Small and mid-sized warehouses, which buy from a dealer's catalogue, want to move full pallets between receiving, racking and dispatch without tying up a driver. They need a driverless low-lift pallet truck with a guard that keeps stacked cartons off the machine. It picks a pallet off the floor, carries it along known aisles and sets it down. It finds its way over the load and works among people on foot, indoors, on level concrete with joints. Ordinary technicians maintain it on site.

The maker is a builder of handling equipment. It has its own sheet, machining, welding, coating and assembly shops, and suppliers for castings, forgings, mouldings, extrusions, printed parts, gears, hydraulics, drives and electronics.

| Need | Target or limit |
|---|---|
| Volume | 150 a year |
| Payload | 1,200 kg, centred 600 mm from the heel, up to 100 mm off the middle |
| Own mass | 222 kg at most |
| Pallet | EN 13698-1, entered from its 800 mm side: two openings 100 mm high and 227.5 mm wide, beside a 145 mm block |
| Carrying height | pallet at least 120 mm clear of the floor |
| Load height | up to 1,700 mm with its pallet |
| Overall size | no wider than the pallet (800 mm), 1,800 mm long, 2,500 mm high |
| Travel speed, laden | at least 1.3 m/s |
| Duty on one charge | 8 h, 12 km, 100 laden lifts |
| Supply | 48 V, to suit the chargers on site |
| Push at the top of the guard | 500 N |
| Pull at the truck's highest point | 100 N |
| Safety | ISO 3691-4 |
| Factory cost | €18,000 at most |

# The design

**What the load asks**

The laden truck weighs about 14 kN. With the load 100 mm off the middle and the forks fully up, the heavier tip roller carries 4.4 + 3.1 + 0.2 = 7.7 kN. The lighter one keeps over 1 kN, so the truck stays on its wheels in a straight line. These cases size the lift. In a bend, a full-height load lifts the lighter roller at 1,500 N × 0.38 m / (1,200 kg × 0.99 m) = 0.48 m/s². The brake's 8 N m × 27 / 0.1 m = 2,160 N slows the laden truck at 1.5 m/s², which takes 1,200 kg × 1.5 m/s² × 0.99 m / (2 × 1.11 m) = 800 N off that roller. The other 700 N last only to 0.22 m/s². So the safety controller trips, and brakes, at 0.15, which takes 1,200 kg × 0.15 m/s² × 0.99 m / 0.38 m = 470 N of them. A bend of 2 m radius is then taken at 0.5 m/s. A tilt test has to confirm the limit.

**1. Carry the load between the wheels**

A counterbalanced truck would have to balance 1,200 kg × 0.6 m = 720 kg m. A 222 kg truck standing 0.23 m behind its heel gives 51. Legs outside the pallet would break the 800 mm width. So each fork carries a roller near its tip, and one steered drive wheel stands under the housing.

**2. Fit the lift into a 100 mm opening**

- Each fork is a channel 170 mm wide and 65 deep (75 round the rocker), bent from 5 mm S355. Lowered, its top is at 90 mm. In the opening it has 32.5 mm of room on the inside and 25 on the outside.
- A cylinder in each fork would need hoses to the tips and a way to keep the forks level. I use one cylinder at the heel and link the tips to it mechanically.
- A bell crank on the carriage runs its roller in a level track on the chassis, so it turns as the carriage rises. It pushes a rod that turns a rocker in the fork. Crank and rocker both have arms of 170 and 40 mm, so heel and tip rise together.
- The stroke is 150 mm, from 90 to 240 at the fork's top. The pallet is carried 140 mm clear.
- The rod works hardest with the forks down: 7.4 kN × 170 / 34 = 37 kN. A 30 mm rod, 858 mm between pins, buckles at π²EI/L² = 112 kN. Its 13.7 mm thread relief takes 37,000 / 147 = 251 MPa; normalised C45 yields at about 305, so the rod's heat treatment and fatigue life have to be worked out. Its right-hand and left-hand threads level the fork in place.
- The track ribs are 450 HB wear steel, because the cranks' hardened rollers press on them, with over 7 kN on the heavier side. These rollers and the linkage's pins are 42CrMo4.

**3. Lift and hold**

Payload and carriage weigh 12.6 kN. On a 45 mm bore that is 12,600 / 1,590 = 7.9 MPa, or 79 bar before friction; the drive is rated at 110 bar. An electric ball screw could do the work, but it needs a brake and a nut that wears. A catalogue pump unit brings a check valve to hold the load and a relief valve against overload. A burst hose would still drop the load, so the cylinder's port has a hose-burst valve that shuts at 6 l/min. At 3.4 l/min the forks rise at 35 mm/s, and the flow control valve is set to lower them no faster. The cylinder has spherical eyes, so four rollers in two rails guide the carriage and the ram takes no side load.

**4. Steer and drive in a narrow housing**

- In line with the wheel, the motor with its brake and encoder would reach 206 mm from the steering axis, and the track ribs stand at 185. So the motor lies above the wheel and drives down through a 1.8:1 offset gearbox and a 15:1 wheel reducer.
- 2 N m × 27 × 0.88 = 47.5 N m, or 475 N at the 200 mm wheel. Rolling at 2% of 14.2 kN takes 285 N.
- The drive wheel carries up to 5.6 kN where the castors take nothing; the reducer's bearings take 675 kg, or 6.6 kN.
- Turning the 64 mm tyre on the spot takes up to 0.6 × 5,600 N × 0.064 m / √8 = 76 N m. The steering motor gives 0.64 × 125 × 0.88 = 70 continuously and 120 at peak, enough for a turn of a second or two.
- Two sprung castors steady the nose. Each hangs under three 2 mm shims; one comes out for every 2 mm of tyre wear.

**5. See over the load and round the feet**

- A raised load tops out at 1,700 + 140 = 1,840 mm. The guard reaches 1,997 and the navigation scanner looks out above 2,152.
- I considered putting that scanner on the guard. But 250 N on one upright bends it about 10 mm, and the scanner would lose its bearing whenever cartons lean. It gets its own 38 × 3 mm pole.
- The guard is a hoop of 50 × 20 × 2 mm tube with its 50 mm along the push. 250 N × 1,272 mm / 3,142 mm³ = 101 MPa at the upper screw.
- Safety scanners look out through 25 mm slots at the nose and both sides. The fork tips have room only for small scanners that aren't safety rated, so travel forks first is held to 0.3 m/s.

**6. Keep tooling out of a run of 150**

Castings and moulded covers would need tools that 150 trucks a year hardly repay. The cost limit therefore decides on laser-cut plate, folded sheet and catalogue drives.

**Making**

- Chassis, carriage and levers: mostly laser-cut S355, welded. Crank cheeks and rocker lugs are S690, welded with low-hydrogen wire and little heat, so that they keep their strength. Bearing seats are reamed or milled where alignment matters.
- Deck: 10 mm plate; the slewing ring's seat and the steering pilots are machined in one set-up while it is flat.
- Front cover: 2 mm 5052 aluminium, rolled to one wide arc and two round corners.
- Top cover: vacuum-formed ABS, with draft and a rounded edge.
- Light carriers and the shell of the scanner head: laser-sintered PA12, which needs no tool.
- Gears: hobbed 42CrMo4. Treads: urethane rubber moulded on steel.
- Bought: motors, reducers, slewing ring, hydraulics, castors, battery, scanners and controls.

**Cables and hoses**

- The steered unit's four leads rise through the slewing ring's bore and twist over 540 mm of free length.
- An energy chain serves the carriage; conduits in the forks lead on to the tips.
- One short hose joins pump and cylinder.

**Assembly and service**

1. Weld, machine and coat the frames.
2. Fit the cylinder, pump, cranks and carriage, then rockers and rods from below; level the forks.
3. Fit the steering gear. Build the steered unit aside, wheel last, and bolt it under the deck. The wheel comes off again with all else in place.
4. Fit castors, low scanners, bumper and feet.
5. Fit the battery and the wired electronics plate.
6. Bolt on the guard, clamp the pole in its socket and fit the covers. The top cover is slotted, so it comes off with the pole standing.

**Check**

| Target | Verdict |
|---|---|
| 150 a year | The processes suit it: only the top cover and the urethane treads need moulds. The shop hours have to be worked out |
| 1,200 kg, 100 mm off the middle | To be tested. I estimate 330 MPa at the worst pin eye in cranks and rocker lugs. In S355 this would be the weakest place, at only 355 / 330 = 1.08, so the crank cheeks and rocker lugs are cut from S690, which gives 690 / 330 = 2.1 at no extra mass but takes more care in welding |
| 222 kg | Missed: the parts add up to about 251 kg, 13% over. 29 kg must come out. The chassis and carriage plates weigh only about 95 kg, so the push rods and the guard must get lighter too; how thin each can go without losing strength has to be worked out |
| Pallet | Met: 10 mm over the forks, at least 25 beside them |
| 120 mm clear | Met: 140 |
| Load height | Met: guard and scanner stand above 1,840 |
| Size | Met: 732 × 1,620 × 2,204 mm |
| 1.3 m/s | Met nose first: the drive reaches 1.67, limited to 1.5 |
| 8 h, 12 km, 100 lifts | To be tested. Estimate: 0.94 kWh for controls, 0.74 for travel with half the way empty, 0.08 for lifting; 80% of 48 V × 46 Ah |
| 48 V | The battery's voltage fits. Whether the chargers on site suit its lithium iron phosphate cells isn't shown: the buyer has to give their charging voltage, current and plug |
| Floor joints | To be tested on the 80 mm tip rollers; the joints' width is still to be asked |
| 500 N on the guard | To be tested: 101 MPa in the upright; the screwed joint is unproven |
| 100 N at the highest point | To be tested: 100 × 1,414 / 2,678 = 53 MPa in the pole; the printed head is unproven |
| ISO 3691-4 | To be tested |
| €18,000 | Not costed: parts and labour must be priced before release. Cut plate, folded sheet and catalogue drives serve it |

I accept one more trade-off: changing the pump unit means taking the electronics plate out. Two more points stay open. Travel forks first, at 0.3 m/s, misses the 1.3 asked; the buyer hasn't yet said whether that will do for setting pallets down. If it won't, room must be found for safety-rated scanners that look that way. The offset gearbox is centred only by the reducer's shaft, so its mesh has to absorb the centre error. It can take 0.2 mm, and the tolerances between the shafts have to be added up against that.

The model that follows still has the 29 kg that must come out. They hold up its release because the brief limits the weight. The tilt test holds it up too, because someone could be hurt.

design.py (build123d, millimetres) builds the pieces and their assembly, and ends with product, the parts list, where each made piece names the folder of its shop programs. Part 1 of 5:

FILE: design.py
"""Driverless low-lift pallet truck, 1,200 kg. The nose of the red cover is y = 0; the forks point to +y."""

import math

from build123d import *


# ---- Housing ----
HALF_W = 296
FRONT_R, CORNER_R = 1000, 60
BEND_FLAT = 5  # straight between two rolled bends
COVER_T, COVER_BACK, COVER_Z0, COVER_Z1 = 2, 163, 95, 752
TOP_Z0, TOP_Z1, TOP_T, TOP_DRAFT, TOP_EDGE_R, TOP_GAP = 753, 800, 3.8, 1.5, 6, 0.5  # the wall, drawn from 5 mm sheet
WINDOW, WINDOW_R, WINDOW_Z, RECESS_DEPTH, RECESS_T = 100, 6, 675, 84, 2.5
LAMP_Y, LAMP_RISE, LAMP_TILT, LAMP_PIVOT = 52, 7, 12, (9, 25)  # the pivots lie that far above and ahead of the lamp's middle
V_HALF, V_RISE, V_TIP_Z, LIGHT_W, DIFFUSER_T, LIGHT_PLAY = 234, 85, 507, 14, 4, 0.4
SIDE_LIGHT_Y, SIDE_LIGHT_Z, SIDE_LIGHT_L = 127.5, 607, 61
STOP_X, STOP_Y, STOP_BODY_H, BUTTON_HOLE = 225, 105, 19, 22.3  # IEC 60947-5-1
BUTTON_BODY = 34
START_X, START_Y, DISPLAY_Y, DISPLAY_W, DISPLAY_H = 100, 140, 120, 140, 90  # start button on the left, key switch on the right
ROD_ANTENNA_AT, ROD_ANTENNA_L, ANTENNA_HOLE = (0, 212), 82, 6.5
BUMPER_Z0, BUMPER_Z1, BUMPER_T = 25, 70, 4
POD_Y0, POD_Y1, POD_TOP_X, POD_FOOT_X, POD_Z0, POD_R, POD_T = 165, 290, 315, 366, 69, 16, 2
POD_Y, POD_LEAN = (POD_Y0 + POD_Y1) / 2, math.degrees(math.atan2(POD_FOOT_X - POD_TOP_X, TOP_Z1 - POD_Z0))
POD_TAB_X, FOOT_Z0, FOOT_T, FOOT_W, FOOT_Y0, FOOT_L = 330, 24, 20, 64, 168, 105
FOOT_TAIL = 30, 315  # width and y
HATCH, HATCH_Z, HATCH_COVER, HATCH_BOLTS = (76, 190), 495, (90, 234), 214
ISOLATOR_Z, ISOLATOR_D, ISOLATOR_L, ISOLATOR_FLANGE, ISOLATOR_BOLTS, ISOLATOR_PITCH = 650, 56, 45, (68, 4), 52, 26
SERVICE_Z, SERVICE_D, SERVICE_L, SERVICE_FLANGE, SERVICE_BOLTS = 290, 32, 30, (52, 4), 40  # socket for a plug-in charger

# ---- Ladder frame, pole and head ----
LADDER_HALF, LADDER_Y, LADDER_TOP, LADDER_CUT = 287, 282, 1997, 96
TUBE_W, TUBE_D, TUBE_T, TUBE_R = 20, 50, 2, 3
RUNGS, RUNG_Z, RUNG_PITCH, RUNG_H, RUNG_R, RUNG_T, STILE_W, STILE_INSET = 5, 883, 238, 42, 30, 4, 32, 3
UPRIGHT_NOTCH = TUBE_W + 3, 2 * TUBE_D + 3, 5.5  # room for the cutter
LADDER_Z0, LADDER_BOLTS, LADDER_SHIM = 635, (20, 90), (40, 125, 1)
NUT_BAR, CAMERA_LEAD_X, CAMERA_ENTRY = (110, 40, 10), 270, (235, 783)
CAMERA_Y, CAMERA_Z, CAMERA_TILT, CAMERA = 274.5, 1381, 18, (86, 70, 80)
POLE_X, POLE_Y, POLE_D, POLE_T, POLE_Z1 = -221, 220, 38, 3, 2087
POLE_SEAT = POLE_D + 0.6  # room for the raw tube and its coat
BEACON_D, BEACON_Z, BEACON_H, COLLAR_H = 80, 1983, 90, 8
HEAD_D, HEAD_TAIL, HEAD_H, HEAD_T, HEAD_FLOOR_T, DOME_D, ANTENNA_AT = 106, 66, 61, 3, 4, 58, (33, -38)
DOME_H, NAVIGATION_PCD, BRACKET_BOLTS = 53, 72, 44
BEACON_LEAD_AT, BEACON_LEAD_D, COLLAR_SCREW_ANGLE = (0, 29), 12, 45
HEAD_ROOF = HEAD_T + 1
POLE_Z0, SOCKET_D, SOCKET_H, SOCKET_BORE, SOCKET_SEAT, SOCKET_SCREWS = 710, 52, 90, 30, 10, (26, 78)
POLE_NOTCH, POLE_DOWEL_Z, POLE_DOWEL_L, POLE_SLOT, FILLER_T = (6.05, 12), 16, 12, POLE_D + 2, 3
STAY_Z, STAY_EDGE = 703, 37

# ---- Chassis ----
REAR_Y, WALL_T, SIDE_T = LADDER_Y + TUBE_D, 3, 8
SIDE_X, SIDE_Z0 = HALF_W - SIDE_T, 22
DECK_Z, DECK_T, TONGUE_W, TONGUE_Y = 347, 10, 196, 396
DECK_TOP, DECK_CLAMPS = DECK_Z + DECK_T, [(-70, 375), (70, 375)]  # holes for the fixture
SHELF_Z, SHELF_T, POST_D, POST_BORE = 742, 5, 12, 6
FRONT_POST, REAR_POST, MIDDLE_POST = (250, 135), (150, 310), (0, 185)
RIB_T, RIB_Y, RIB_Z0, RIB_CLAMPS = 10, 152, 60, [(175, 182), (305, 182), (260, 330)]
RAIL_X, RAIL_W, RAIL_H, RAIL_T, RAIL_Z0, RAIL_L = 226, 60, 40, 8, 277, 475
GUIDE_Y = REAR_Y + WALL_T + RAIL_W / 2
CASTOR_X, CASTOR_Y, CASTOR_H, CASTOR_D, CASTOR_TRAIL, CASTOR_BOLTS = 200, 100, 151, 75, 24, (76, 56)
CASTOR_PLATE, CASTOR_CAN, CASTOR_TRAVEL, CASTOR_ROOM = (100, 80, 6), 50, 14, 66
CASTOR_SHIMS, PACKING_T = 3, 2  # one comes out for each 2 mm that the drive tyre wears
CASTOR_SWIVEL = -CASTOR_CAN - CASTOR_TRAVEL
LEDGE_Z, LEDGE_T, LEDGE_END, LUG_T = CASTOR_H + CASTOR_SHIMS * PACKING_T, 8, 285, 3
COVER_PIN_AT, COVER_PIN_D, COVER_PIN_L, COVER_FLOAT, LUG_SCREW_Y = (277, 146), 8, 20, 2, 126
FOOT_BOLTS, FOOT_BOLT_Z, EAR_Y0, EAR_X = (182, 300), FOOT_Z0 + FOOT_T / 2, 110, SIDE_X - PACKING_T
SIDE_SCANNER_X, SIDE_SCANNER_Y, FRONT_SCANNER_Y = 317, 241, 52
SAFETY_SCANNER, SAFETY_PLUG_Y, BRACKET_T = (80, 92), -20, 5
OPTICS_H, OPTICS_CAP = 16, 2.5  # the scanner's window, and the cap under it
SCAN_DROP = SAFETY_SCANNER[1] - OPTICS_CAP - OPTICS_H / 2
# Each scan plane lies in the middle of its 25 mm slot; the scanner's shim is picked to suit, from none to 4 thick
SIDE_SCANNER_Z, FRONT_SCANNER_Z = (FOOT_Z0 + FOOT_T + POD_Z0) / 2 + SCAN_DROP, (BUMPER_Z1 + COVER_Z0) / 2 + SCAN_DROP
MOUNT_BOLTS, LEDGE_BOLT_BACK, MOUNT_PAD, SPACER_T = 50, 67, (74, 24), 12  # pitch, and how far behind a side scanner's axis
SCANNER_BACK, SCANNER_H, SCANNER_BOLTS, SCANNER_PLUG_Z = 31, 38, 36, -16
HANGER_Y, HANGER_W, HANGER_T, HANGER_BOLT_Y, SOUNDER_Z = 44, 80, 4, 24, 250
SAFETY_BOLTS = [(x, y) for x in (-28, 28) for y in (10, 30)]
COLLECTOR_Y, COLLECTOR_BOLTS, SOUNDER_BOLTS = 50, 130, 58
DECK_WINDOWS = [(105, 80, -112, 85), (56, 50, 72, 78), (56, 60, -240, 105), (56, 60, 240, 105)]  # width, depth, x and y
RISER_AT, RISER_D, RISER_WALL, RISER_Z0, COLLECTOR_PLUG = (125, 64), 25, 1.5, 100, (14, -20)
SIDE_WINDOWS, WINDOW_CORNER = [(140, 250), (300, 535)], 15  # height and z

# ---- Forks and lift; heights are those of the lowered carriage ----
STROKE, LIFT = 150, 90
FORK_X, FORK_W, FORK_H, FORK_TOP = 190, 170, 65, 90  # for EN 13698-1 pallets
KEEL_H, KEEL_Y, KEEL_RAMP, LUG_WINDOW = 75, 1180, 40, (56, 244, -78)  # the flanges are deeper round the rocker
FORK_T, FORK_R, HEEL_Y, BACK_T, TIP_Y = 5, 10, 430, 4, 1620
FORK_Y = HEEL_Y + BACK_T
NOSE_R, NOSE_ANGLE, TOE_T, TOE_H, TIP_SCANNER_Y = 45, 25, 4, 35, 1555
NOSE_Y = TIP_Y - NOSE_R
FLANGE_END = NOSE_Y - (FORK_W / 2 - NOSE_R / math.cos(math.radians(NOSE_ANGLE))) / math.tan(math.radians(NOSE_ANGLE))
SKID_Z, SKID_T, SKID_Y0, SKID_BEND, SKID_RAMP, SKID_ANGLE = 18, 5, 1450, (40, 1580), 34, 15
CONDUIT_D, CONDUIT_WALL, CONDUIT_L, CONDUIT_Z = 18, 1.5, 1020, 66
GROMMET_HOLE, WALL_GROMMET_HOLE = 14, 20  # the grommets pass M8 and M12 plugs
CONDUIT_X = FORK_X - FORK_W / 2 + FORK_T + CONDUIT_D / 2
CHEEK_T, CHEEK_D, CHEEK_GAP, GUIDE_Z = 8, 92, FORK_W - 2 * FORK_T, (303, 573)
BACK_HALF = FORK_X + CHEEK_GAP / 2 + CHEEK_T
CROWN_Z, CROWN_T, CROWN_D = 626, 20, 85
BEAM_D, BEAM_H, BEAM_WALL, BEAM_R, BEAM_Z, VENT_D = 30, 80, 3, 5, 84, 4  # the heel tube and the crown's arms pass behind the rails
BEAM_L, CHEEK_WINDOWS = 2 * (BACK_HALF - CHEEK_T), [(160, 295), (140, 515)]  # height and z
PIN_D, PIN_PLAY, PIN_HEAD, PIN_END_PLAY = 20, 0.04, (25, 3), 0.6  # 20 f7
PIN_NECK = 20.05, 5  # crank pins and axles are pressed into their first cheek; link pins slip in by hand
PIN_ACCESS_D, BOSS_T, BOSS_L, PIN_GROOVE, DOG_SCREW = 30, 12, 50, (17, 4.4), (6, 8)
CLIP_GROOVE, CLIP_T, SPIRAL_RING_D = (19, 1.3), 1.2, 23.6  # DIN 471
BUSH_D, BUSH_L, GUIDE_PLAY = 23, 25, 0.2
GUIDE_D = RAIL_W - 2 * RAIL_T - GUIDE_PLAY
STUB_SHOULDER, STUB_PLAY, THRUST_D, THRUST_L, THRUST_OUT, THRUST_PLAY = 5.8, 0.4, 10, 20, 1.3, 0.2
HUB_D, HUB_L, ROCKER_HUB_L = 42, CHEEK_GAP - 1, CHEEK_GAP - 2 * BOSS_T - 1
LEVER_R, EYE_R, ARM_EYE_R, LEVER_T, ARM_T, SADDLE = 27, 16, 19, 8, 10, (26, 20)
LUG_SHOULDER = 40  # degrees from the rocker lug's eye to its shoulder, on the side that the rod pushes to
LONG_ARM, SHORT_ARM, CRANK_PHASE, ROCKER_PHASE = 170, 40, 26, 29  # the forks stay level within 0.2
ROCKER_Y, ROCKER_Z, CRANK_Y, CRANK_Z = 1220, 33, 360, 88
ROLLER_D, ROLLER_L, CORE_D, SPACER_D, SHIM_T, BEARING = 80, 90, 64, 28, 2, (20, 47, 14)  # 6204
BEARING_SEAT, DOWEL_D, DOWEL_SEAT = 46.98, 6, 5.98  # 47 N7 and 6 P7
LEVER_GAP, ARM_GAP = BUSH_L + 1, ROLLER_L + 2 * SHIM_T + 1
ROD_D, ROD_L, ROD_THREAD, ROD_THREAD_L, EYE_L, EYE_NECK, EYE_THREAD_L = 30, 782, (16, 1.5), 44, 65, 24, 34
TOMMY_D, TOMMY_Z, ROD_RELIEF = 8, (662, 682), (13.7, 4)
ROLLER_RISE = ROLLER_D / 2 - ROCKER_Z
TRACK_Z = CRANK_Z + ROLLER_RISE
CYLINDER_BORE, CYLINDER_D, RAM_D, PISTON_H, GLAND_H, PORT_Z = 45, 55, 25, 22, 21, 15
CYLINDER_NECK, CYLINDER_FLOOR, CYLINDER_EYE, BALL_D = 42, 60, (44, 16), 32
LUG_H, LUG_BORE = 30, 20.2  # reamed before welding, with play for what the jig leaves out of line
NECK_SLOT_W, NECK_SLOT_REACH = 20, 23  # the deck's slot for the cylinder's neck leaves a land for the fillets between its lugs
FOOT_PIN_Z, HEAD_PIN_Z, HAND_HOLE = DECK_Z - LUG_H, CROWN_Z - LUG_H, (170, 44)
SWITCH_X, SWITCH_Z, SWITCH_NOSE = 70, (630, 786), 9  # lower and upper limit switch; the crown passes 4 mm off
CROWN_RECESS, CROWN_RECESS_AT = (64, 8), (SWITCH_X, -CROWN_D - 12)  # its floor trips the upper switch at the end of the stroke
HEIGHT_X, HEIGHT_Z, HEIGHT_L, HEIGHT_BOLTS, MAGNET_Z, MAGNET_BOLTS = -70, 490, 220, 190, 410, 16
DISTRIBUTOR_BOLTS, DISTRIBUTOR_PITCH, SWITCH_BODY = 70, 18, 34
PALLET_SWITCH_AT, DISTRIBUTOR_AT, DISTRIBUTOR_PLUG_X, CROSS_HOLE = (40, 55), (180, 250), 20, (HEEL_Y - 14, 185)  # the switch looks at the pallet's middle block
CHAIN_AT, CHAIN_ENDS_Z, CHAIN_END, CHAIN_BOLTS = (130, 385), (430, 355), (20, 28), 14  # fixed and moving end
CHAIN_Y = (REAR_Y + WALL_T + HEEL_Y) / 2
CHAIN_ENDS = (CHAIN_AT[0], CHAIN_ENDS_Z[0]), (DISTRIBUTOR_AT[0] + DISTRIBUTOR_PLUG_X, CHAIN_ENDS_Z[1])


def arm_angle(lift):
    """How far cranks and rockers point down at that height of the forks."""
    return math.degrees(math.asin((lift - ROLLER_RISE) / LONG_ARM))


# ---- Steered drive unit; x and y from the steering axis ----
STEER_Y, STEER_RANGE = 204, 95
WHEEL_D, WHEEL_W, RIM_D, RIM_BORE, WEB_X, WEB_T, WHEEL_PILOT, WHEEL_PCD = 200, 64, 168, 152, -26, 10, 40, 62
AXLE_Z = WHEEL_D / 2
PLATE_X, PLATE_T, PLATE_HALF = 38, 12, 63
REDUCER_D, REDUCER_L, REDUCER_PILOT, REDUCER_PCD, REDUCER_RATIO = 120, 43, 70, 100, 15
TRANSFER_WHEELS, TRANSFER_Z, TRANSFER_W, TRANSFER_BOLTS = (72, 94, 40), (21, 47), 16, (92, 76)  # output, idler and input
IDLER_UP = (TRANSFER_WHEELS[0] + TRANSFER_WHEELS[1]) / 2
INPUT_SEAL, INPUT_HUB_Z, SHAFT_WASHER = (45, 62, 7), 13, (5.5, 18, 2)  # DIN 3760; it slips over the pinion's teeth onto its hub
SHOULDER_Z, MOTOR_Z = 20, AXLE_Z + IDLER_UP + (TRANSFER_WHEELS[1] + TRANSFER_WHEELS[2]) / 2
MOTOR_FRAME, MOTOR_L, MOTOR_PILOT, MOTOR_BOLTS = 80, 100, 70, 64
GLANDS = (18, 12, 16, -12), (12, 12, 16, 12), (10, 8, 0, 22)  # diameter, height, x and y for power, encoder and brake lead, under the turntable's bore
MOTOR_WAY = [[-4, 0, 0], [0, 0, -25], [-35, 0, 0], [0, 0, -20], [-130, 0, 0]]  # out of its pilot and down, with the wheel off, so that its leads have room to bend
BRAKE_D, BRAKE_L, ENCODER_D, ENCODER_L, WHEEL_ENCODER_L = 100, 40, 58, 16, 20
SHAFT_D, SHAFT_SHOULDER, SENSOR_SHAFT, KEY_L = 14, 17, 10, 14
# By the shaft's diameter: the key and how deep it is sunk; the keyway's width and reach (DIN 6885, hub D10); the end screw
KEYS, KEYWAYS, END_SCREW = {SHAFT_D: (5, 3), SENSOR_SHAFT: (3, 1.8)}, {SHAFT_D: (5.06, 9.3), SENSOR_SHAFT: (3.04, 6.4)}, {SHAFT_D: 5, SENSOR_SHAFT: 4}
TAB, TAB_Y, LEAD_NOTCH = (20, 8), 22, (18, 12)
TABLE_Z, TABLE_T, TABLE_D, TABLE_NOSE, CABLE_BORE, GUSSET_T = 305, 11, 176, (20, 122), 60, 8
TABLE_BOSS, TABLE_CLAMPS = (124, 1), [(-46, 0), (0, -46), (0, 46)]  # left when the gear's seat is faced; holes for the fixture
SLEW_D, SLEW_H, SLEW_SPLIT, SLEW_PILOT, SLEW_OUTER_PCD, SLEW_INNER_PCD = 170, 24, 114, 70, 150, 90
SLEW_SEAT = 118, 1  # spot face under the deck
MODULE, GEAR_TEETH, PINION_TEETH, BACKLASH, GEAR_W, GEAR_FLANGE, GEAR_HUB_D, GEAR_BORE = 2, 100, 20, 0.08, 16, 6, 190, 126
GEAR_Z = TABLE_Z + TABLE_T
SLEW_Z = GEAR_Z + GEAR_FLANGE
PINION_Z, PINION_W, PINION_ANGLE, SENSOR_ANGLE, GEARBOX_RATIO = 323, 18, 45, 124.2, 25
MESH_R, PINION_DROP = MODULE * (GEAR_TEETH + PINION_TEETH) / 2, DECK_TOP - PINION_Z - PINION_W
GEARBOX_D, GEARBOX_L, GEARBOX_PILOT, GEARBOX_PCD, SERVO_L, SERVO_BOLTS = 60, 75, 40, 52, 92, 49.5
SENSOR_D, SENSOR_PILOT, SENSOR_PCD, SENSOR_SHOULDER, SENSOR_WASHER = 36, 18, 28, 12, (4.5, 16, 2)
BUFFER_R, BUFFER_ANGLE, BUFFER, STOP_PIN_D, STOP_PIN_OUT = 114, 20, (20, 20), 14, 44

# ---- Supply and controls ----
BATTERY, BATTERY_X, BATTERY_Y, TRAY_T, TRAY_H, STRAP_W, STRAP_T = (180, 255, 270), -182, 195.5, 2, 40, 40, 3
PAD, PAD_FITTED = (40, 100, 12), 9
STRAP_Z = DECK_TOP + TRAY_T + BATTERY[2] + PAD_FITTED
TRAY_BOLTS, STRAP_BOLT_Y, STRAP_BOLT_Z = [(x, y) for x in (-215, -150) for y in (165, 300)], 50, STRAP_Z + 20
PUMP_X, PUMP_Z, PUMP_BLOCK, PUMP_BOLTS = 190, 510, (100, 100, 55), 50
PUMP_SCREWS = [(PUMP_X + s * PUMP_BOLTS / 2, PUMP_Z + PUMP_BLOCK[2] / 2) for s in (-1, 1)]
PANEL_Y, PANEL_T, PANEL_X0, PANEL_X1, PANEL_FLANGE, PANEL_ARCH = 172, 3, -85, 265, 34, (70, 392)
PANEL_BOLT_Y, PANEL_FOOT_BOLTS, PANEL_TOP_BOLTS, PANEL_SLOT_Z, PANEL_SLOTS = 194, (130, 225), (-40, 200), 497, (-15, 90, 195)
PANEL_SLOT, PANEL_PACKING = (93, 25), 1
PANEL_TOP = SHELF_Z - PANEL_PACKING
DIN_RAIL_X, DIN_RAIL_Z, DIN_RAIL_L, DIN_RAIL_BOLTS = 162, 684, 200, 150  # EN 60715 rail 35 x 7.5
BOARD_T, BOARD_AT, BOARD, BOARD_BOLTS, STANDOFF_L = 1.6, (-13, 684), (136, 84), (126, 74), 10
V_STRIP, SIDE_STRIP, STRIP_W, STRIP_EDGE, STRIP_BOLT_Y = (228, 180), (62, 44), 24, 8, 11.5  # length and screw pitch
V_CARRIER_T, SIDE_CARRIER_T = 14, 10
PLUG_L = 6
BOARD_PLUGS = [(-45 + 18 * k, y) for y in (33, -33) for k in range(6)][:10]
# Units on the electronics plate: width, height, depth; columns and rows of sockets, their pitch
FUSE_BLOCK = (100, 56, 45), (4, 2, 20)
CONTACTOR = (62, 56, 56), (3, 2, 20)
SERVO_DRIVE, BRAKE_SOCKET = ((76, 84, 42), (3, 2, 24)), (0, -31)
COMPUTER = (140, 84, 50), (6, 1, 22)
CONVERTER = (32, 90, 62), (1, 2, 50)
TERMINALS = (36, 90, 42), (2, 3, 18)
SAFETY = (68, 90, 62), (4, 5, 16)
SWITCH = (26, 90, 62), (1, 6, 14)
RADIO = (26, 90, 62), (1, 4, 20)
PRECHARGE, PRECHARGE_X = ((16, 56, 56), (1, 3, 16)), -10.5
SAFETY_RELAY, SAFETY_RELAY_AT = ((20, 76, 56), (1, 5, 14)), (178, 425)
POWER_ROW_Z, DRIVE_ROW_Z, EAR_OUT = 440, 567, 7
FUSE_X, CONTACTOR_X, DRIVE_X, COMPUTER_X = 48, (-50, 135, 220), (-40, 50), 180  # main, charging and pump contactor
PANEL_UNITS = [(FUSE_BLOCK, FUSE_X, POWER_ROW_Z), *[(CONTACTOR, x, POWER_ROW_Z) for x in CONTACTOR_X],
               *[(SERVO_DRIVE, x, DRIVE_ROW_Z) for x in DRIVE_X], (COMPUTER, COMPUTER_X, DRIVE_ROW_Z), (PRECHARGE, PRECHARGE_X, POWER_ROW_Z), (SAFETY_RELAY, *SAFETY_RELAY_AT)]
TIE_BAR, TIE_BAR_Y, TIE_BAR_Z, TIE_BAR_FOOT = (16, 2), 96, 630, 22
TIE_BAR_BOLTS = [(PANEL_X0 + 8, TIE_BAR_Z), (PANEL_X1 - 8, TIE_BAR_Z)]
LOOP_TOP, LOOP_X, LOOP_CLAMP, LOOP_CLAMP_BOLTS = 715, 74, (32, 16, 58), 20
LOOP_LEADS = [(d, STEER_Y + y) for d, y in ((10, GLANDS[0][3]), (5, 0), (6, GLANDS[1][3]), (4, GLANDS[2][3]))]  # diameter and y of the steered unit's four leads
CLIP, SADDLE_CLIP = (6, 8), (12, 12)  # the thickest cable, and how far its middle stands off

S355, S690, S235, DC01, C45, CRMO, WEAR = "structural steel S355", "structural steel S690", "mild steel S235", "steel DC01", "steel C45", "alloy steel 42CrMo4", "wear steel 450 HB"
AL_SHEET, AL_BAR, ABS, ACRYLIC, PA12 = "aluminium 5052-H32", "aluminium 6061-T6", "ABS", "acrylic", "PA12"
TREAD = "rubber"  # urethane rubber, 92 Shore A
CLEAR = {3: 3.4, 4: 4.5, 5: 5.5, 6: 6.6, 8: 9, 10: 11}  # ISO 273
CSK = {4: 9, 5: 11.2}  # for ISO 10642
PITCH = {3: 0.5, 4: 0.7, 5: 0.8, 6: 1, 8: 1.25, 10: 1.5}
CLINCH = {4: (5.4, 7.9, 2), 5: (6.4, 8.7, 2), 6: (8.7, 11, 4)}  # hole, body, height
LEAD_IN = 0.5
SIDES = (-1, 1)
UP, DOWN, NOSE, TAIL, LEFT, RIGHT = [0, 0, 1], [0, 0, -1], [0, -1, 0], [0, 1, 0], [-1, 0, 0], [1, 0, 0]
CUT = Mode.SUBTRACT


# ---- Places ----
def polar(r, angle, x=0, y=0):
    return x + r * math.cos(math.radians(angle)), y + r * math.sin(math.radians(angle))


def ring(pcd, count, start=0, x=0, y=0):
    return [polar(pcd / 2, start + 360 * k / count, x, y) for k in range(count)]


def corners(w, h, x=0, y=0):
    return [(x + i * w / 2, y + j * h / 2) for i in SIDES for j in SIDES]


def down(x, y, z):
    return Pos(x, y, z) * Rot(180, 0, 0)


def fore(x, y, z):
    """A place whose z looks to the nose and whose y is up."""
    return Pos(x, y, z) * Rot(90, 0, 0)


def aft(x, y, z):
    return Pos(x, y, z) * Rot(-90, 0, 0)


def aside(side, x, y, z):
    """A place whose z looks to the right (1) or left (-1) and whose y is up."""
    return Location(Plane((x, y, z), x_dir=(0, side, 0), z_dir=(side, 0, 0)))


PINION_AT, SENSOR_AT = polar(MESH_R, PINION_ANGLE, 0, STEER_Y), polar(MESH_R, SENSOR_ANGLE, 0, STEER_Y)
GEARBOX_BOLTS, SENSOR_BOLTS = ring(GEARBOX_PCD, 4, 0, *PINION_AT), ring(SENSOR_PCD, 3, 0, *SENSOR_AT)
DECK_PILOTS = [(SLEW_PILOT, (0, STEER_Y)), (GEARBOX_PILOT, PINION_AT), (SENSOR_PILOT, SENSOR_AT)]
BUFFERS = [polar(BUFFER_R, a, 0, STEER_Y) for a in (BUFFER_ANGLE, 180 - BUFFER_ANGLE)]
TABLE_BOLTS, TABLE_DOWELS = ring(SLEW_OUTER_PCD, 6, 30), ring(SLEW_OUTER_PCD, 2, 120)
POSTS = [(s * x, y) for x, y in (FRONT_POST, REAR_POST) for s in SIDES]
COVER_PINS, LUG_SCREWS = [[(s * COVER_PIN_AT[0], y) for s in SIDES] for y in (COVER_PIN_AT[1], LUG_SCREW_Y)]
BUTTON_PLACES = [(s * x, y) for x, y in ((STOP_X, STOP_Y), (START_X, START_Y)) for s in SIDES]
UNIT_BOLTS = [(x, z + s * (unit[0][1] / 2 + EAR_OUT)) for unit, x, z in PANEL_UNITS for s in SIDES]
RAIL_BOLTS = [(DIN_RAIL_X + s * DIN_RAIL_BOLTS / 2, DIN_RAIL_Z) for s in SIDES]
HEAD_BOLTS, NAVIGATION_BOLTS = ring(HEAD_D - 16, 3, 90), ring(NAVIGATION_PCD, 3, 30)
CAMERA_RUNG_Z = RUNG_Z + 2 * RUNG_PITCH
UPRIGHT_X = LADDER_HALF - TUBE_W / 2
LAMP_AT = Pos(0, LAMP_Y, WINDOW_Z + LAMP_RISE) * Rot(90 + LAMP_TILT, 0, 0)


def front_y(x):
    """How far the front of the housing lies behind its nose."""
    return FRONT_R - math.sqrt(FRONT_R**2 - x**2)


def chain_bolts(end):
    x, z = CHAIN_ENDS[end]
    return [(x, z + s * CHAIN_BOLTS / 2) for s in SIDES]


def pod_reach(z):
    """How far a side member stands out from its side plate at that height."""
    return POD_FOOT_X - HALF_W + (POD_TOP_X - POD_FOOT_X) * (z - POD_Z0) / (TOP_Z1 - POD_Z0)


def pod_face(z):
    """A place on the outer face of the right side member."""
    return Pos(HALF_W + pod_reach(z), POD_Y, z) * Rot(0, -POD_LEAN, 0) * aside(1, 0, 0, 0)


POD_SCREWS = [pod_face(HATCH_Z) * Pos(0, s * HATCH_BOLTS / 2) for s in SIDES] + [
    pod_face(z) * Pos(x, y) for z, pitch in ((ISOLATOR_Z, ISOLATOR_BOLTS), (SERVICE_Z, SERVICE_BOLTS)) for x, y in corners(pitch, pitch)]


def v_arm(side):
    """The middle of the chord of one arm of the V light, with z into the housing."""
    along = Vector(V_HALF, side * front_y(V_HALF), side * V_RISE)
    return Plane((side * V_HALF / 2, front_y(V_HALF) / 2, V_RISE / 2), x_dir=-along, z_dir=(-side * front_y(V_HALF), V_HALF, 0))


# ---- Features and sketches that many pieces share ----
def block(w, d, h, *places, mode=Mode.ADD):
    with Locations(*(places or [(0, 0, 0)])):
        Box(w, d, h, align=(Align.CENTER, Align.CENTER, Align.MIN), mode=mode)


def peg(d, h, *places, mode=Mode.ADD):
    with Locations(*(places or [(0, 0, 0)])):
        Cylinder(d / 2, h, align=(Align.CENTER, Align.CENTER, Align.MIN), mode=mode)


def bore(d, h, *places):
    peg(d, h, *places, mode=CUT)


def holes(d, *places):
    with Locations(*places):
        Circle(d / 2, mode=CUT)


def windows(w, h, r, *places):
    with Locations(*places):
        RectangleRounded(w, h, r, mode=CUT)


def lead_in(d, *mouths):
    """Chamfers the mouth of a bore that runs along z of each place."""
    with Locations(*mouths):
        Cone(d / 2 + LEAD_IN, d / 2, LEAD_IN, align=(Align.CENTER, Align.CENTER, Align.MIN), mode=CUT)


def pin_seats(t, *points, d=PIN_D):
    """Holes for pins through a plate of that thickness, chamfered on both sides."""
    bore(d, t, *points)
    lead_in(d, *[Pos(x, y, 0) for x, y in points], *[down(x, y, t) for x, y in points])


def shape(*points):
    """A closed outline; a third number rounds that corner."""
    with BuildSketch() as sketch:
        with BuildLine():
            Polyline(*[p[:2] for p in points], close=True)
        make_face()
        for x, y, r in (p for p in points if len(p) > 2):
            fillet(sketch.vertices().sort_by_distance((x, y, 0))[0], r)
    face = sketch.sketch.face()
    return face if face.normal_at().Z > 0 else -face


def both_sides(*points):
    """The right half of an outline, completed by its mirror image."""
    return [*points, *[(-p[0], *p[1:]) for p in reversed(points) if p[0]]]


def half_section(*points):
    """The section (radius, z) of a turned piece."""
    return Plane.XZ * shape(*points)


def sleeve(bore_d, d, length, lead=0.5):
    """The section of a bush or collar with broken edges."""
    a, b = bore_d / 2, d / 2
    return half_section((a + lead, 0), (b - lead, 0), (b, lead), (b, length - lead), (b - lead, length), (a + lead, length), (a, length - lead), (a, lead))


def bent(t, r, *points):
    """The section of a sheet along these points of its middle line, bent to the inside radius r."""
    with BuildSketch() as sketch:
        with BuildLine():
            FilletPolyline(*points, radius=r + t / 2)
        trace(line_width=t)
    return sketch.sketch


def link(r1, r2, end):
    """A lever from an eye at the origin to an eye at its end."""
    heading = math.degrees(math.atan2(end[1], end[0]))
    spread = math.degrees(math.acos((r1 - r2) / math.hypot(*end)))
    with BuildSketch() as sketch:
        with BuildLine():
            a = ThreePointArc(polar(r1, heading + spread), polar(r1, heading + 180), polar(r1, heading - spread))
            b = ThreePointArc(polar(r2, heading - spread, *end), polar(r2, heading, *end), polar(r2, heading + spread, *end))
            Line(a @ 1, b @ 0)
            Line(b @ 1, a @ 0)
        make_face()
    return sketch.sketch


def plan(inset, back):
    """The housing's outline from above: a wide arc, two round corners and straight flanks."""
    span = FRONT_R - CORNER_R
    sweep = math.degrees(math.asin((HALF_W - CORNER_R) / math.hypot(span, BEND_FLAT)) - math.atan2(BEND_FLAT, span))
    a = polar(FRONT_R - inset, sweep - 90, 0, FRONT_R)
    b = polar(BEND_FLAT, sweep, *a)
    r = CORNER_R - inset
    centre = polar(r, sweep + 90, *b)
    with BuildSketch() as sketch:
        with BuildLine():
            Line(a, b)
            corner = ThreePointArc(b, polar(r, sweep / 2 - 45, *centre), polar(r, 0, *centre))
            Line(corner @ 1, (HALF_W - inset, back))
            mirror(about=Plane.YZ)
            ThreePointArc((-a[0], a[1]), (0, inset), a)
            Line((inset - HALF_W, back), (HALF_W - inset, back))
        make_face()
    face = sketch.sketch.face()
    return face if face.normal_at().Z > 0 else -face


def v_sections(width):
    """Two sections of the V light, about its tip, whose ends are square to the curved front."""
    sections = []
    for y in (-10, 60):
        half = V_HALF * (FRONT_R - y) / (FRONT_R - front_y(V_HALF))
        slope = math.degrees(math.atan2(V_RISE, V_HALF))
        tip = width / 2 / math.cos(math.radians(slope))
        ends = [(*polar(width / 2, slope + turn, half, V_RISE), width / 2 - 4) for turn in (-90, 90)]
        sections.append(fore(0, y, 0) * shape(*both_sides((0, -tip, 20 + width / 2), *ends, (0, tip, 20 - width / 2))))
    return sections


def involute(teeth):
    """A spur gear of 20 degrees with a tooth on +x."""
    pitch_r = MODULE * teeth / 2
    base, root, tip = pitch_r * math.cos(math.radians(20)), pitch_r - 1.25 * MODULE, pitch_r + MODULE
    roll = lambda r: math.tan(math.acos(min(base / r, 1))) - math.acos(min(base / r, 1))
    half = lambda r: math.degrees((math.pi * MODULE / 2 - BACKLASH) / (2 * pitch_r) + roll(pitch_r) - roll(r))
    flank = [max(base, root), pitch_r, tip]
    edges = []
    for angle in (360 * k / teeth for k in range(teeth)):
        edges += [Edge.make_three_point_arc(*[polar(r, angle + s * half(r)) for r in flank]) for s in SIDES]
        edges.append(Edge.make_line(polar(tip, angle - half(tip)), polar(tip, angle + half(tip))))
        edges.append(Edge.make_line(polar(root, angle + half(root)), polar(root, angle + 360 / teeth - half(root))))
        if base > root:
            edges += [Edge.make_line(polar(root, angle + s * half(root)), polar(base, angle + s * half(base))) for s in SIDES]
    face = Face(Wire(edges))
    return face if face.normal_at().Z > 0 else -face


def key_place(d):
    """Where the key lies in the +x side of a shaft end, from its shoulder."""
    return aside(1, d / 2 - KEYS[d][1], 0, (PINION_W - 0.5) / 2)


def keyway(d, length, z=0):
    width, reach = KEYWAYS[d]
    block(reach, width, length, (reach / 2, 0, z), mode=CUT)


# ---- Covers and lights ----
def make_front_cover():
    with BuildPart() as p:
        extrude(plan(0, COVER_BACK), COVER_Z1 - COVER_Z0)
        extrude(plan(COVER_T, COVER_BACK + 1), COVER_Z1 - COVER_Z0, mode=CUT)
        with BuildSketch(Plane(fore(0, 20, WINDOW_Z - COVER_Z0))):
            RectangleRounded(WINDOW, WINDOW, WINDOW_R)
        extrude(amount=30, mode=CUT)
        loft([Pos(0, 0, V_TIP_Z - COVER_Z0) * s for s in v_sections(LIGHT_W)], ruled=True, mode=CUT)
        with BuildSketch(Plane(aside(1, 0, SIDE_LIGHT_Y, SIDE_LIGHT_Z - COVER_Z0))):
            RectangleRounded(SIDE_LIGHT_L, LIGHT_W, 3)
        extrude(amount=HALF_W + 1, both=True, mode=CUT)
    return p.part


def cover_tab(*screw):
    """A tab inside the cover's flank, about the pin that it hangs on."""
    reach = HALF_W - COVER_T - COVER_PIN_AT[0]
    with BuildPart() as p:
        with BuildSketch():
            add(shape((-14, -30, 5), (reach, -30), (reach, 12), (-14, 12, 5)))
            holes(CLEAR[COVER_PIN_D], (0, 0))
            for y in screw:
                holes(CLEAR[6], (0, y - COVER_PIN_AT[1]))
        extrude(amount=LUG_T)
    return p.part


def make_cover_lug():
    return cover_tab(LUG_SCREW_Y)


def make_cover_eye():
    return cover_tab()


def top_cover_form(inset, skirt=0):
    """The top cover's outer or inner surface, before its tail and skirt are trimmed."""
    flare = skirt * math.tan(math.radians(TOP_DRAFT))
    with BuildPart() as p:
        extrude(Pos(0, 0, -skirt) * plan(TOP_GAP + inset - flare, REAR_Y + 40 - inset), TOP_Z1 - TOP_Z0 - inset + skirt, taper=TOP_DRAFT)
        fillet(p.faces().sort_by(Axis.Z)[-1].edges(), TOP_EDGE_R - inset)
    return p.part


def pole_slot():
    """It is open to the rear, so that the top cover comes off while the pole stands"""
    with BuildSketch() as sketch:
        with Locations((POLE_X, (POLE_Y + REAR_Y) / 2)):
            SlotCenterToCenter(REAR_Y - POLE_Y, POLE_SLOT, rotation=90)
    return sketch.sketch


def make_slot_filler():
    with BuildPart() as p:
        with BuildSketch():
            add(shape(*both_sides((POLE_SLOT / 2 - 0.5, 13), (POLE_SLOT / 2 - 0.5, REAR_Y - POLE_Y))))
            holes(POLE_SLOT, (0, 0))
        extrude(amount=FILLER_T)
    return p.part


def make_top_cover():
    height = TOP_Z1 - TOP_Z0
    with BuildPart() as p:
        add(top_cover_form(0))
        add(top_cover_form(TOP_T), mode=CUT)
        split(bisect_by=Plane.XZ.offset(TOP_GAP - REAR_Y), keep=Keep.TOP)
        with BuildSketch(Plane.XY.offset(height - 10)):
            with Locations(*BUTTON_PLACES):
                Circle(BUTTON_HOLE / 2)
            with Locations(ROD_ANTENNA_AT):
                Circle(ANTENNA_HOLE / 2)
            add(pole_slot())
            with Locations(*POSTS):
                Circle(CLEAR[5] / 2)
            with Locations((0, DISPLAY_Y)):
                RectangleRounded(DISPLAY_W - 11, DISPLAY_H - 11, 5.5)
            with Locations(*[(s * UPRIGHT_X, REAR_Y) for s in SIDES]):
                RectangleRounded(*UPRIGHT_NOTCH)
        extrude(amount=10, mode=CUT)
    return p.part


def make_v_diffuser():
    with BuildPart() as p:
        extrude(plan(0, COVER_BACK), V_RISE + LIGHT_W, both=True)
        extrude(plan(DIFFUSER_T, COVER_BACK + 1), V_RISE + LIGHT_W, both=True, mode=CUT)
        loft(v_sections(LIGHT_W - LIGHT_PLAY), ruled=True, mode=Mode.INTERSECT)
    return p.part


def make_side_diffuser():
    with BuildPart() as p:
        with BuildSketch():
            RectangleRounded(SIDE_LIGHT_L - LIGHT_PLAY, LIGHT_W - LIGHT_PLAY, 2.8)
        extrude(amount=DIFFUSER_T)
    return p.part


def make_right_light_carrier():
    arm = v_arm(1)
    with BuildPart() as p:
        block(V_STRIP[0] + 36, STRIP_W + 6, V_CARRIER_T + 10, arm.location * Pos(0, STRIP_W / 2 - STRIP_EDGE, -10))
        block(V_STRIP[0] - 4, LIGHT_W - 4, V_CARRIER_T + 10, arm.location * Pos(0, 0, -10), mode=CUT)
        bore(2.3, 10, *[arm.location * down(s * V_STRIP[1] / 2, STRIP_BOLT_Y, V_CARRIER_T) for s in SIDES])
        extrude(plan(COVER_T, COVER_BACK), 2 * V_RISE, both=True, mode=Mode.INTERSECT)
        with BuildPart(mode=CUT):
            loft(v_sections(LIGHT_W + LIGHT_PLAY), ruled=True)
            extrude(plan(DIFFUSER_T, COVER_BACK), 2 * V_RISE, both=True, mode=CUT)
        split(bisect_by=Plane.YZ.offset(0.3), keep=Keep.TOP)
    return p.part


def make_left_light_carrier():
    with BuildPart() as p:
        add(make_right_light_carrier())
        mirror(about=Plane.YZ, mode=Mode.REPLACE)
    return p.part


def make_side_light_carrier():
    with BuildPart() as p:
        block(SIDE_LIGHT_L + 6, STRIP_W + 6, SIDE_CARRIER_T, (0, STRIP_W / 2 - STRIP_EDGE, 0))
        block(SIDE_LIGHT_L + LIGHT_PLAY, LIGHT_W + LIGHT_PLAY, DIFFUSER_T - COVER_T, mode=CUT)
        block(SIDE_LIGHT_L - 4, LIGHT_W - 4, SIDE_CARRIER_T, mode=CUT)
        bore(2.3, 8, *[down(s * SIDE_STRIP[1] / 2, STRIP_BOLT_Y, SIDE_CARRIER_T) for s in SIDES])
    return p.part


def led_strip(length, screws):
    with BuildPart() as p:
        with BuildSketch():
            with Locations((0, STRIP_W / 2 - STRIP_EDGE)):
                Rectangle(length, STRIP_W)
            holes(3.2, *[(s * screws / 2, STRIP_BOLT_Y) for s in SIDES])
        extrude(amount=BOARD_T)
    return p.part


def make_v_light_board():
    return led_strip(*V_STRIP)


def make_side_light_board():
    return led_strip(*SIDE_STRIP)


def make_lamp_recess():
    with BuildPart() as p:
        with BuildSketch(Plane.XZ):
            RectangleRounded(WINDOW + 22, WINDOW + 22, WINDOW_R + 11)
        extrude(amount=-6.5)
        with BuildSketch(Plane.XZ):
            RectangleRounded(WINDOW + 2 * RECESS_T, WINDOW + 2 * RECESS_T, WINDOW_R + RECESS_T)
        extrude(amount=-RECESS_DEPTH)
        with BuildSketch(Plane.XZ):
            RectangleRounded(WINDOW, WINDOW, WINDOW_R)
        extrude(amount=RECESS_T - RECESS_DEPTH, mode=CUT)
        extrude(plan(COVER_T, COVER_BACK), WINDOW, both=True, mode=Mode.INTERSECT)
        bore(CLEAR[5], 2 * WINDOW, Pos(0, 0, -WINDOW_Z) * LAMP_AT * aside(1, -WINDOW, *LAMP_PIVOT))
        bore(20, 10, fore(0, RECESS_DEPTH, 2 * LAMP_RISE))  # cable
    return p.part


# ---- Chassis ----
def make_deck():
    with BuildPart() as p:
        with BuildSketch():
            add(plan(SIDE_T, REAR_Y))
            add(shape(*both_sides((TONGUE_W / 2, REAR_Y), (TONGUE_W / 2, TONGUE_Y, 20))))
            for w, d, x, y in DECK_WINDOWS:
                windows(w, d, WINDOW_CORNER, (x, y))
            with Locations((0, TONGUE_Y)):
                SlotOverall(2 * (TONGUE_Y - GUIDE_Y + NECK_SLOT_REACH), NECK_SLOT_W, rotation=90, mode=CUT)
            holes(RISER_D + 0.4, RISER_AT)
            holes(CLEAR[8], *ring(SLEW_INNER_PCD, 6, 0, 0, STEER_Y))
            holes(CLEAR[6], *[(s * MOUNT_BOLTS / 2, HANGER_BOLT_Y) for s in SIDES], *DECK_CLAMPS)
            holes(CLEAR[5], *GEARBOX_BOLTS, *[(x, PANEL_BOLT_Y) for x in PANEL_FOOT_BOLTS])
            holes(CLEAR[3], *SENSOR_BOLTS)
            holes(STOP_PIN_D + 0.2, *BUFFERS)
            holes(6, (BATTERY_X, STRAP_BOLT_Y))
            holes(4, *TRAY_BOLTS)
        extrude(amount=DECK_T)
        bore(*SLEW_SEAT, (0, STEER_Y))
        for d, at in DECK_PILOTS:
            bore(d, DECK_T, at)
            lead_in(d, down(*at, DECK_T))
    return p.part


def make_side_plate():
    with BuildPart() as p:
        with BuildSketch():
            Rectangle(REAR_Y - POD_Y0, SHELF_Z + SHELF_T - SIDE_Z0, align=Align.MIN)
            with Locations((-POD_Y0, -SIDE_Z0)):
                for height, z in SIDE_WINDOWS:
                    windows(90, height, 20, (POD_Y, z))
                holes(CLEAR[10], *[(y, FOOT_BOLT_Z) for y in FOOT_BOLTS], *[(LADDER_Y + TUBE_D / 2, LADDER_Z0 + z) for z in LADDER_BOLTS])
                windows(SAFETY_SCANNER[0] + 6, 2 * (LEDGE_Z + 1), 5, (SIDE_SCANNER_Y, 0))
        extrude(amount=SIDE_T)
    return p.part


def make_rear_wall():
    slot, height = LEVER_GAP / 2 + LEVER_T + 7, CRANK_Z + STROKE + 20 - FOOT_Z0
    with BuildPart() as p:
        with BuildSketch():
            add(shape(*both_sides((FORK_X - slot, 0), (FORK_X - slot, height, 8), (FORK_X + slot, height, 8), (FORK_X + slot, 0), (HALF_W, 0), (HALF_W, TOP_Z1 - FOOT_Z0, TOP_EDGE_R))))
            with Locations((0, -FOOT_Z0)):
                with Locations((0, DECK_Z + DECK_T / 2)):
                    Rectangle(TONGUE_W + 0.6, DECK_T + 0.4, mode=CUT)
                holes(24, (0, DECK_TOP + PORT_Z))
                holes(WALL_GROMMET_HOLE, CHAIN_AT, CAMERA_ENTRY)
                holes(16, (HEIGHT_X, HEIGHT_Z))
                holes(12.5, *[(SWITCH_X, z) for z in SWITCH_Z])
                holes(CLEAR[8], *PUMP_SCREWS)
                holes(CLEAR[4], *[(HEIGHT_X, HEIGHT_Z + s * HEIGHT_BOLTS / 2) for s in SIDES], *chain_bolts(0))
                holes(CLINCH[6][0], (BATTERY_X, STRAP_BOLT_Z))
        extrude(amount=WALL_T)
    return p.part


def make_shelf():
    inner, ear = LADDER_HALF - TUBE_W - 1, LUG_SCREW_Y - 10
    with BuildPart() as p:
        with BuildSketch():
            add(shape(*both_sides((222, POD_Y0 + 5, 10), (238, ear, 6), (SIDE_X, ear, 6), (SIDE_X, LADDER_Y - 1), (inner, LADDER_Y - 1), (inner, REAR_Y))))
            windows(250, 108, WINDOW_CORNER, (0, 269))  # the steering motor lifts out through it
            windows(70, 50, WINDOW_CORNER, (195, 245))
            holes(SOCKET_D + 0.4, (POLE_X, POLE_Y))
            holes(COVER_PIN_D + 0.2, *COVER_PINS)
            holes(CLEAR[5], *[(x, PANEL_BOLT_Y) for x in PANEL_TOP_BOLTS])
            holes(5, *POSTS, *LUG_SCREWS)
        extrude(amount=SHELF_T)
    return p.part


def make_post():
    with BuildPart() as p:
        revolve(sleeve(POST_BORE, POST_D, TOP_Z1 - TOP_T - SHELF_Z - SHELF_T), Axis.Z)
    return p.part

def make_pole_socket():
    r, seat = SOCKET_D / 2, POLE_SEAT / 2
    with BuildPart() as p:
        revolve(half_section((SOCKET_BORE / 2 + 1, 0), (r - 1, 0), (r, 1), (r, SOCKET_H - 1), (r - 1, SOCKET_H), (seat + 1, SOCKET_H), (seat, SOCKET_H - 1), (seat, SOCKET_SEAT), (SOCKET_BORE / 2, SOCKET_SEAT),
                             (SOCKET_BORE / 2, 1)), Axis.Z)
        bore(8, r, *[Rot(0, 0, turn) * fore(0, 0, z) for z in SOCKET_SCREWS for turn in (0, 90)])
        bore(DOWEL_SEAT, r, aft(0, 0, POLE_DOWEL_Z))
    return p.part


def make_socket_stay():
    wall, back = -SIDE_X - POLE_X, REAR_Y - POLE_Y
    notch = wall + TUBE_W + 3, LADDER_Y - POLE_Y - 2
    with BuildPart() as p:
        with BuildSketch():
            add(shape((wall, -STAY_EDGE), (STAY_EDGE, -STAY_EDGE, 25), (STAY_EDGE, back), (notch[0], back), (*notch, 2), (wall, notch[1])))
            holes(SOCKET_D + 0.4, (0, 0))
        extrude(amount=SHELF_T)
    return p.part


def track_ends():
    """Where the track roller stands with the forks down and up."""
    return [CRANK_Y - LONG_ARM * math.cos(math.radians(arm_angle(h))) for h in (0, STROKE)]


def make_track_rib():
    ledge, (low, high) = LEDGE_Z + LEDGE_T, track_ends()
    with BuildPart() as p:
        with BuildSketch():
            with Locations((-RIB_Y, -RIB_Z0)):
                add(shape((RIB_Y, RIB_Z0, 35), (REAR_Y - 10, RIB_Z0, 10), (REAR_Y - 10, 130), (REAR_Y, 150), (REAR_Y, DECK_Z), (190, DECK_Z), (65, ledge + 15), (65, ledge), (RIB_Y, ledge)))
                add(shape((135, 200, 12), (295, 200, 15), (295, 312, 15), (207, 312, 15)), mode=CUT)
                holes(CLEAR[6], *RIB_CLAMPS)
                with Locations(((low + high) / 2, TRACK_Z - 0.2)):
                    SlotCenterToCenter(high - low + 4, GUIDE_D + 0.4, mode=CUT)
        extrude(amount=RIB_T)
    return p.part


def make_castor_ledge():
    rib, wall, half = FORK_X + RIB_T / 2, SIDE_X, CASTOR_PLATE[0] / 2 + 2
    front = CASTOR_Y - CASTOR_PLATE[1] / 2 - 2
    with BuildPart() as p:
        with BuildSketch():
            with Locations((-CASTOR_X, -CASTOR_Y)):
                add(shape((CASTOR_X - half, front, 8), (CASTOR_X + half, front, 8), (wall, 110, 8), (wall, LEDGE_END), (232, LEDGE_END, 8), (232, 255), (rib, 225), (rib, RIB_Y), (CASTOR_X - half, RIB_Y, 8)))
                holes(COVER_PIN_D + 0.2, COVER_PIN_AT)
                holes(6, *[(SIDE_SCANNER_X - LEDGE_BOLT_BACK, SIDE_SCANNER_Y + s * MOUNT_BOLTS / 2) for s in SIDES])
            holes(8, *corners(*CASTOR_BOLTS))
        extrude(amount=LEDGE_T)
    return p.part


def make_castor_shim():
    with BuildPart() as p:
        with BuildSketch():
            RectangleRounded(*CASTOR_PLATE[:2], 10)
            holes(CLEAR[8], *corners(*CASTOR_BOLTS))
        extrude(amount=PACKING_T)
    return p.part


def make_rail_stay():
    """Backs the foot of a guide rail, from the track rib to the side plate."""
    span = SIDE_X - FORK_X - RIB_T / 2
    with BuildPart() as p:
        extrude(shape((0, 0), (0, -36), (span, -59), (span, 0)), LEDGE_T)
    return p.part


def make_riser():
    with BuildPart() as p:
        peg(RISER_D, DECK_TOP - RISER_Z0)
        bore(RISER_D - 2 * RISER_WALL, DECK_TOP - RISER_Z0)
    return p.part


def make_scanner_bracket():
    half, back = MOUNT_PAD[0] / 2, LEDGE_BOLT_BACK + MOUNT_PAD[1] / 2
    with BuildPart() as p:
        with BuildSketch():
            add(shape(*both_sides((half, -4, 6), (half, back, 6))))
            holes(CLEAR[6], *[(s * MOUNT_BOLTS / 2, LEDGE_BOLT_BACK) for s in SIDES])
        extrude(amount=BRACKET_T)
        with Locations(*[(x, y, BRACKET_T) for x, y in SAFETY_BOLTS]):
            CounterSinkHole(CLEAR[5] / 2, CSK[5] / 2, BRACKET_T, 90)
    return p.part


def mount_pad(t):
    with BuildPart() as p:
        with BuildSketch():
            RectangleRounded(*MOUNT_PAD, 6)
            holes(CLEAR[6], *[(s * MOUNT_BOLTS / 2, 0) for s in SIDES])
        extrude(amount=t)
    return p.part


def make_scanner_spacer():
    return mount_pad(SPACER_T)


def make_scanner_shim():
    return mount_pad(PACKING_T)


def make_cover_pin():
    r, tip = COVER_PIN_D / 2, -COVER_PIN_L
    with BuildPart() as p:
        revolve(half_section((0, tip), (r - 1.5, tip), (r, tip + 3), (r, 0), (r + 3, 0), (r + 3, 2), (r + 2, 3), (0, 3)), Axis.Z)
    return p.part


def make_stop_pin():
    with BuildPart() as p:
        peg(STOP_PIN_D, STOP_PIN_OUT + DECK_T)
        chamfer(p.edges().filter_by(GeomType.CIRCLE), 1)
    return p.part


def make_guide_rail():
    with BuildPart() as p:
        extrude(shape(*both_sides((RAIL_W / 2, 0), (RAIL_W / 2, RAIL_H), (RAIL_W / 2 - RAIL_T, RAIL_H), (RAIL_W / 2 - RAIL_T, RAIL_T))), RAIL_L)
    return p.part


def side_member():
    depth, height = POD_Y1 - POD_Y0, TOP_Z1 - POD_T - POD_Z0
    t, tab = POD_T / 2, POD_Z0 - FOOT_Z0 - FOOT_T
    with BuildPart() as p:
        section = bent(POD_T, POD_R - POD_T, (-90, t), (-t, t), (-t, depth - t), (-90, depth - t))
        extrude(Pos(pod_reach(POD_Z0), 0, 0) * Rot(0, -POD_LEAN, 0) * Pos(0, 0, -10) * section, height + 30, dir=Plane(Rot(0, -POD_LEAN, 0)).z_dir)
        block(100, depth, height, (50, depth / 2, 0), mode=Mode.INTERSECT)
        block(POD_TAB_X - HALF_W, POD_T, tab, ((POD_TAB_X - HALF_W) / 2, t, -tab))
    return p.part


def make_right_side_member():
    own = Pos(-HALF_W, -POD_Y0, -POD_Z0)
    with BuildPart() as p:
        add(side_member())
        with BuildSketch(Plane(own * pod_face(HATCH_Z))):  # hatch to the oil filler and the valves
            RectangleRounded(*HATCH, 10)
        extrude(amount=-POD_T, mode=CUT)
        bore(ISOLATOR_D + 1, POD_T, own * pod_face(ISOLATOR_Z) * down(0, 0, 0))
        bore(SERVICE_D + 1, POD_T, own * pod_face(SERVICE_Z) * down(0, 0, 0))
        bore(CLINCH[4][0], POD_T, *[own * at * down(0, 0, 0) for at in POD_SCREWS])
    return p.part


def make_hatch():
    with BuildPart() as p:
        with BuildSketch():
            RectangleRounded(*HATCH_COVER, 10)
            holes(CLEAR[4], *[(0, s * HATCH_BOLTS / 2) for s in SIDES])
        extrude(amount=POD_T)
    return p.part


def make_left_side_member():
    with BuildPart() as p:
        add(side_member())
        mirror(about=Plane.YZ, mode=Mode.REPLACE)
    return p.part


def make_side_member_cap():
    reach, half = pod_reach(TOP_Z1 - POD_T), (POD_Y1 - POD_Y0) / 2
    with BuildPart() as p:
        extrude(shape((0, -half), (reach, -half, POD_R), (reach, half, POD_R), (0, half)), POD_T)
    return p.part


def make_foot():
    tail_w, tail_y = FOOT_TAIL
    with BuildPart() as p:
        extrude(shape((0, 0), (FOOT_W, 0, POD_R), (FOOT_W, FOOT_L, POD_R), (tail_w, tail_y - FOOT_Y0, 8), (0, tail_y - FOOT_Y0)), FOOT_T)
        bore(10, 24, *[aside(1, 0, y - FOOT_Y0, FOOT_T / 2) for y in FOOT_BOLTS])
    return p.part


def make_bumper_band():
    with BuildPart() as p:
        extrude(plan(0, COVER_BACK), BUMPER_Z1 - BUMPER_T - BUMPER_Z0)
        extrude(plan(BUMPER_T, COVER_BACK + 1), BUMPER_Z1 - BUMPER_Z0, mode=CUT)
    return p.part


def make_bumper_plate():
    with BuildPart() as p:
        with BuildSketch():
            add(plan(0, COVER_BACK))
            front, flank = CASTOR_Y - CASTOR_ROOM, CASTOR_X + CASTOR_ROOM
            add(shape(*both_sides((102, 88, 10), (102, front, 20), (flank, front, CASTOR_ROOM - 6), (flank, COVER_BACK + 1))), mode=CUT)  # clears the castors all round
            holes(CLEAR[4], *[(s * COLLECTOR_BOLTS / 2, COLLECTOR_Y) for s in SIDES])
        extrude(amount=BUMPER_T)
    return p.part


def make_bumper_ear():
    height, low, end, waist = BUMPER_Z1 - BUMPER_T, SIDE_Z0, FOOT_TAIL[1], FOOT_Z0 + FOOT_T  # its waist passes under the side scanner
    with BuildPart() as p:
        with BuildSketch():
            with Locations((-EAR_Y0, -FOOT_BOLT_Z)):
                add(shape((EAR_Y0, BUMPER_Z0 + 15), (COVER_BACK, low), (end, low, 8), (end, waist + 6, 8), (FOOT_BOLTS[1] - 10, waist + 6, 4), (FOOT_BOLTS[1] - 18, waist, 4),
                          (FOOT_BOLTS[0] + 18, waist, 4), (FOOT_BOLTS[0] + 8, height), (EAR_Y0, height)))
                holes(CLEAR[10], *[(y, FOOT_BOLT_Z) for y in FOOT_BOLTS])
        extrude(amount=SIDE_T)
    return p.part


def make_bumper_shim():
    pitch = FOOT_BOLTS[1] - FOOT_BOLTS[0]
    with BuildPart() as p:
        with BuildSketch():
            SlotCenterToCenter(pitch, FOOT_T)
            holes(CLEAR[10] + 1, *[(s * pitch / 2, 0) for s in SIDES])
        extrude(amount=PACKING_T)
    return p.part


def make_scanner_hanger():
    t, height = HANGER_T / 2, DECK_Z - PACKING_T - FRONT_SCANNER_Z
    with BuildPart() as p:
        extrude(Plane.YZ * bent(HANGER_T, HANGER_T, (48, t), (t, t), (t, height - t), (-31, height - t)), HANGER_W / 2, both=True)
        bore(CLEAR[5], HANGER_T, *[(x, y + FRONT_SCANNER_Y - HANGER_Y, 0) for x, y in SAFETY_BOLTS])
        bore(CLINCH[6][0], HANGER_T, *[down(s * MOUNT_BOLTS / 2, HANGER_BOLT_Y - HANGER_Y, height) for s in SIDES])
        bore(CLINCH[4][0], HANGER_T, *[aft(s * SOUNDER_BOLTS / 2, 0, SOUNDER_Z - FRONT_SCANNER_Z) for s in SIDES])
    return p.part


# ---- Carriage, forks and linkage ----
def make_fork():
    half, t = FORK_W / 2, FORK_T / 2
    neck, length = half - FORK_T - FORK_R - 4, TIP_Y - FORK_Y
    keel, end, tangent = KEEL_Y - FORK_Y, FLANGE_END - FORK_Y, math.tan(math.radians(NOSE_ANGLE))
    with BuildPart() as p:
        extrude(Plane.XZ * bent(FORK_T, FORK_R, (t - half, -KEEL_H), (t - half, -t), (half - t, -t), (half - t, -KEEL_H)), end, dir=(0, 1, 0))
        extrude(shape(*both_sides((neck, end), (neck, end + (half - neck) / tangent), (0, end + half / tangent, NOSE_R))), FORK_T, dir=(0, 0, -1))
        extrude(Plane.YZ * shape((0, -KEEL_H), (keel, -KEEL_H), (keel - KEEL_RAMP, -FORK_H, 40), (0, -FORK_H)), half, both=True, mode=CUT)
        extrude(Plane.YZ * shape((end - KEEL_RAMP, -KEEL_H), (end, -KEEL_H), (end, -FORK_H)), half, both=True, mode=CUT)
        with BuildSketch():
            with Locations((0, ROCKER_Y - FORK_Y + LUG_WINDOW[2])):
                RectangleRounded(*LUG_WINDOW[:2], 12)
            with Locations((0, ROCKER_Y + LONG_ARM - FORK_Y)):
                RectangleRounded(ROLLER_L + 8, 60, 12)
        extrude(amount=-FORK_T, mode=CUT)
        mouths = [aside(-s, s * half, ROCKER_Y - FORK_Y, ROCKER_Z - FORK_TOP) for s in SIDES]
        bore(PIN_D, FORK_T, *mouths)
        lead_in(PIN_D, *mouths)
        with Locations(*[(s * SCANNER_BOLTS / 2, TIP_SCANNER_Y - FORK_Y, 0) for s in SIDES]):
            CounterSinkHole(CLEAR[4] / 2, CSK[4] / 2, FORK_T, 90)
    return p.part
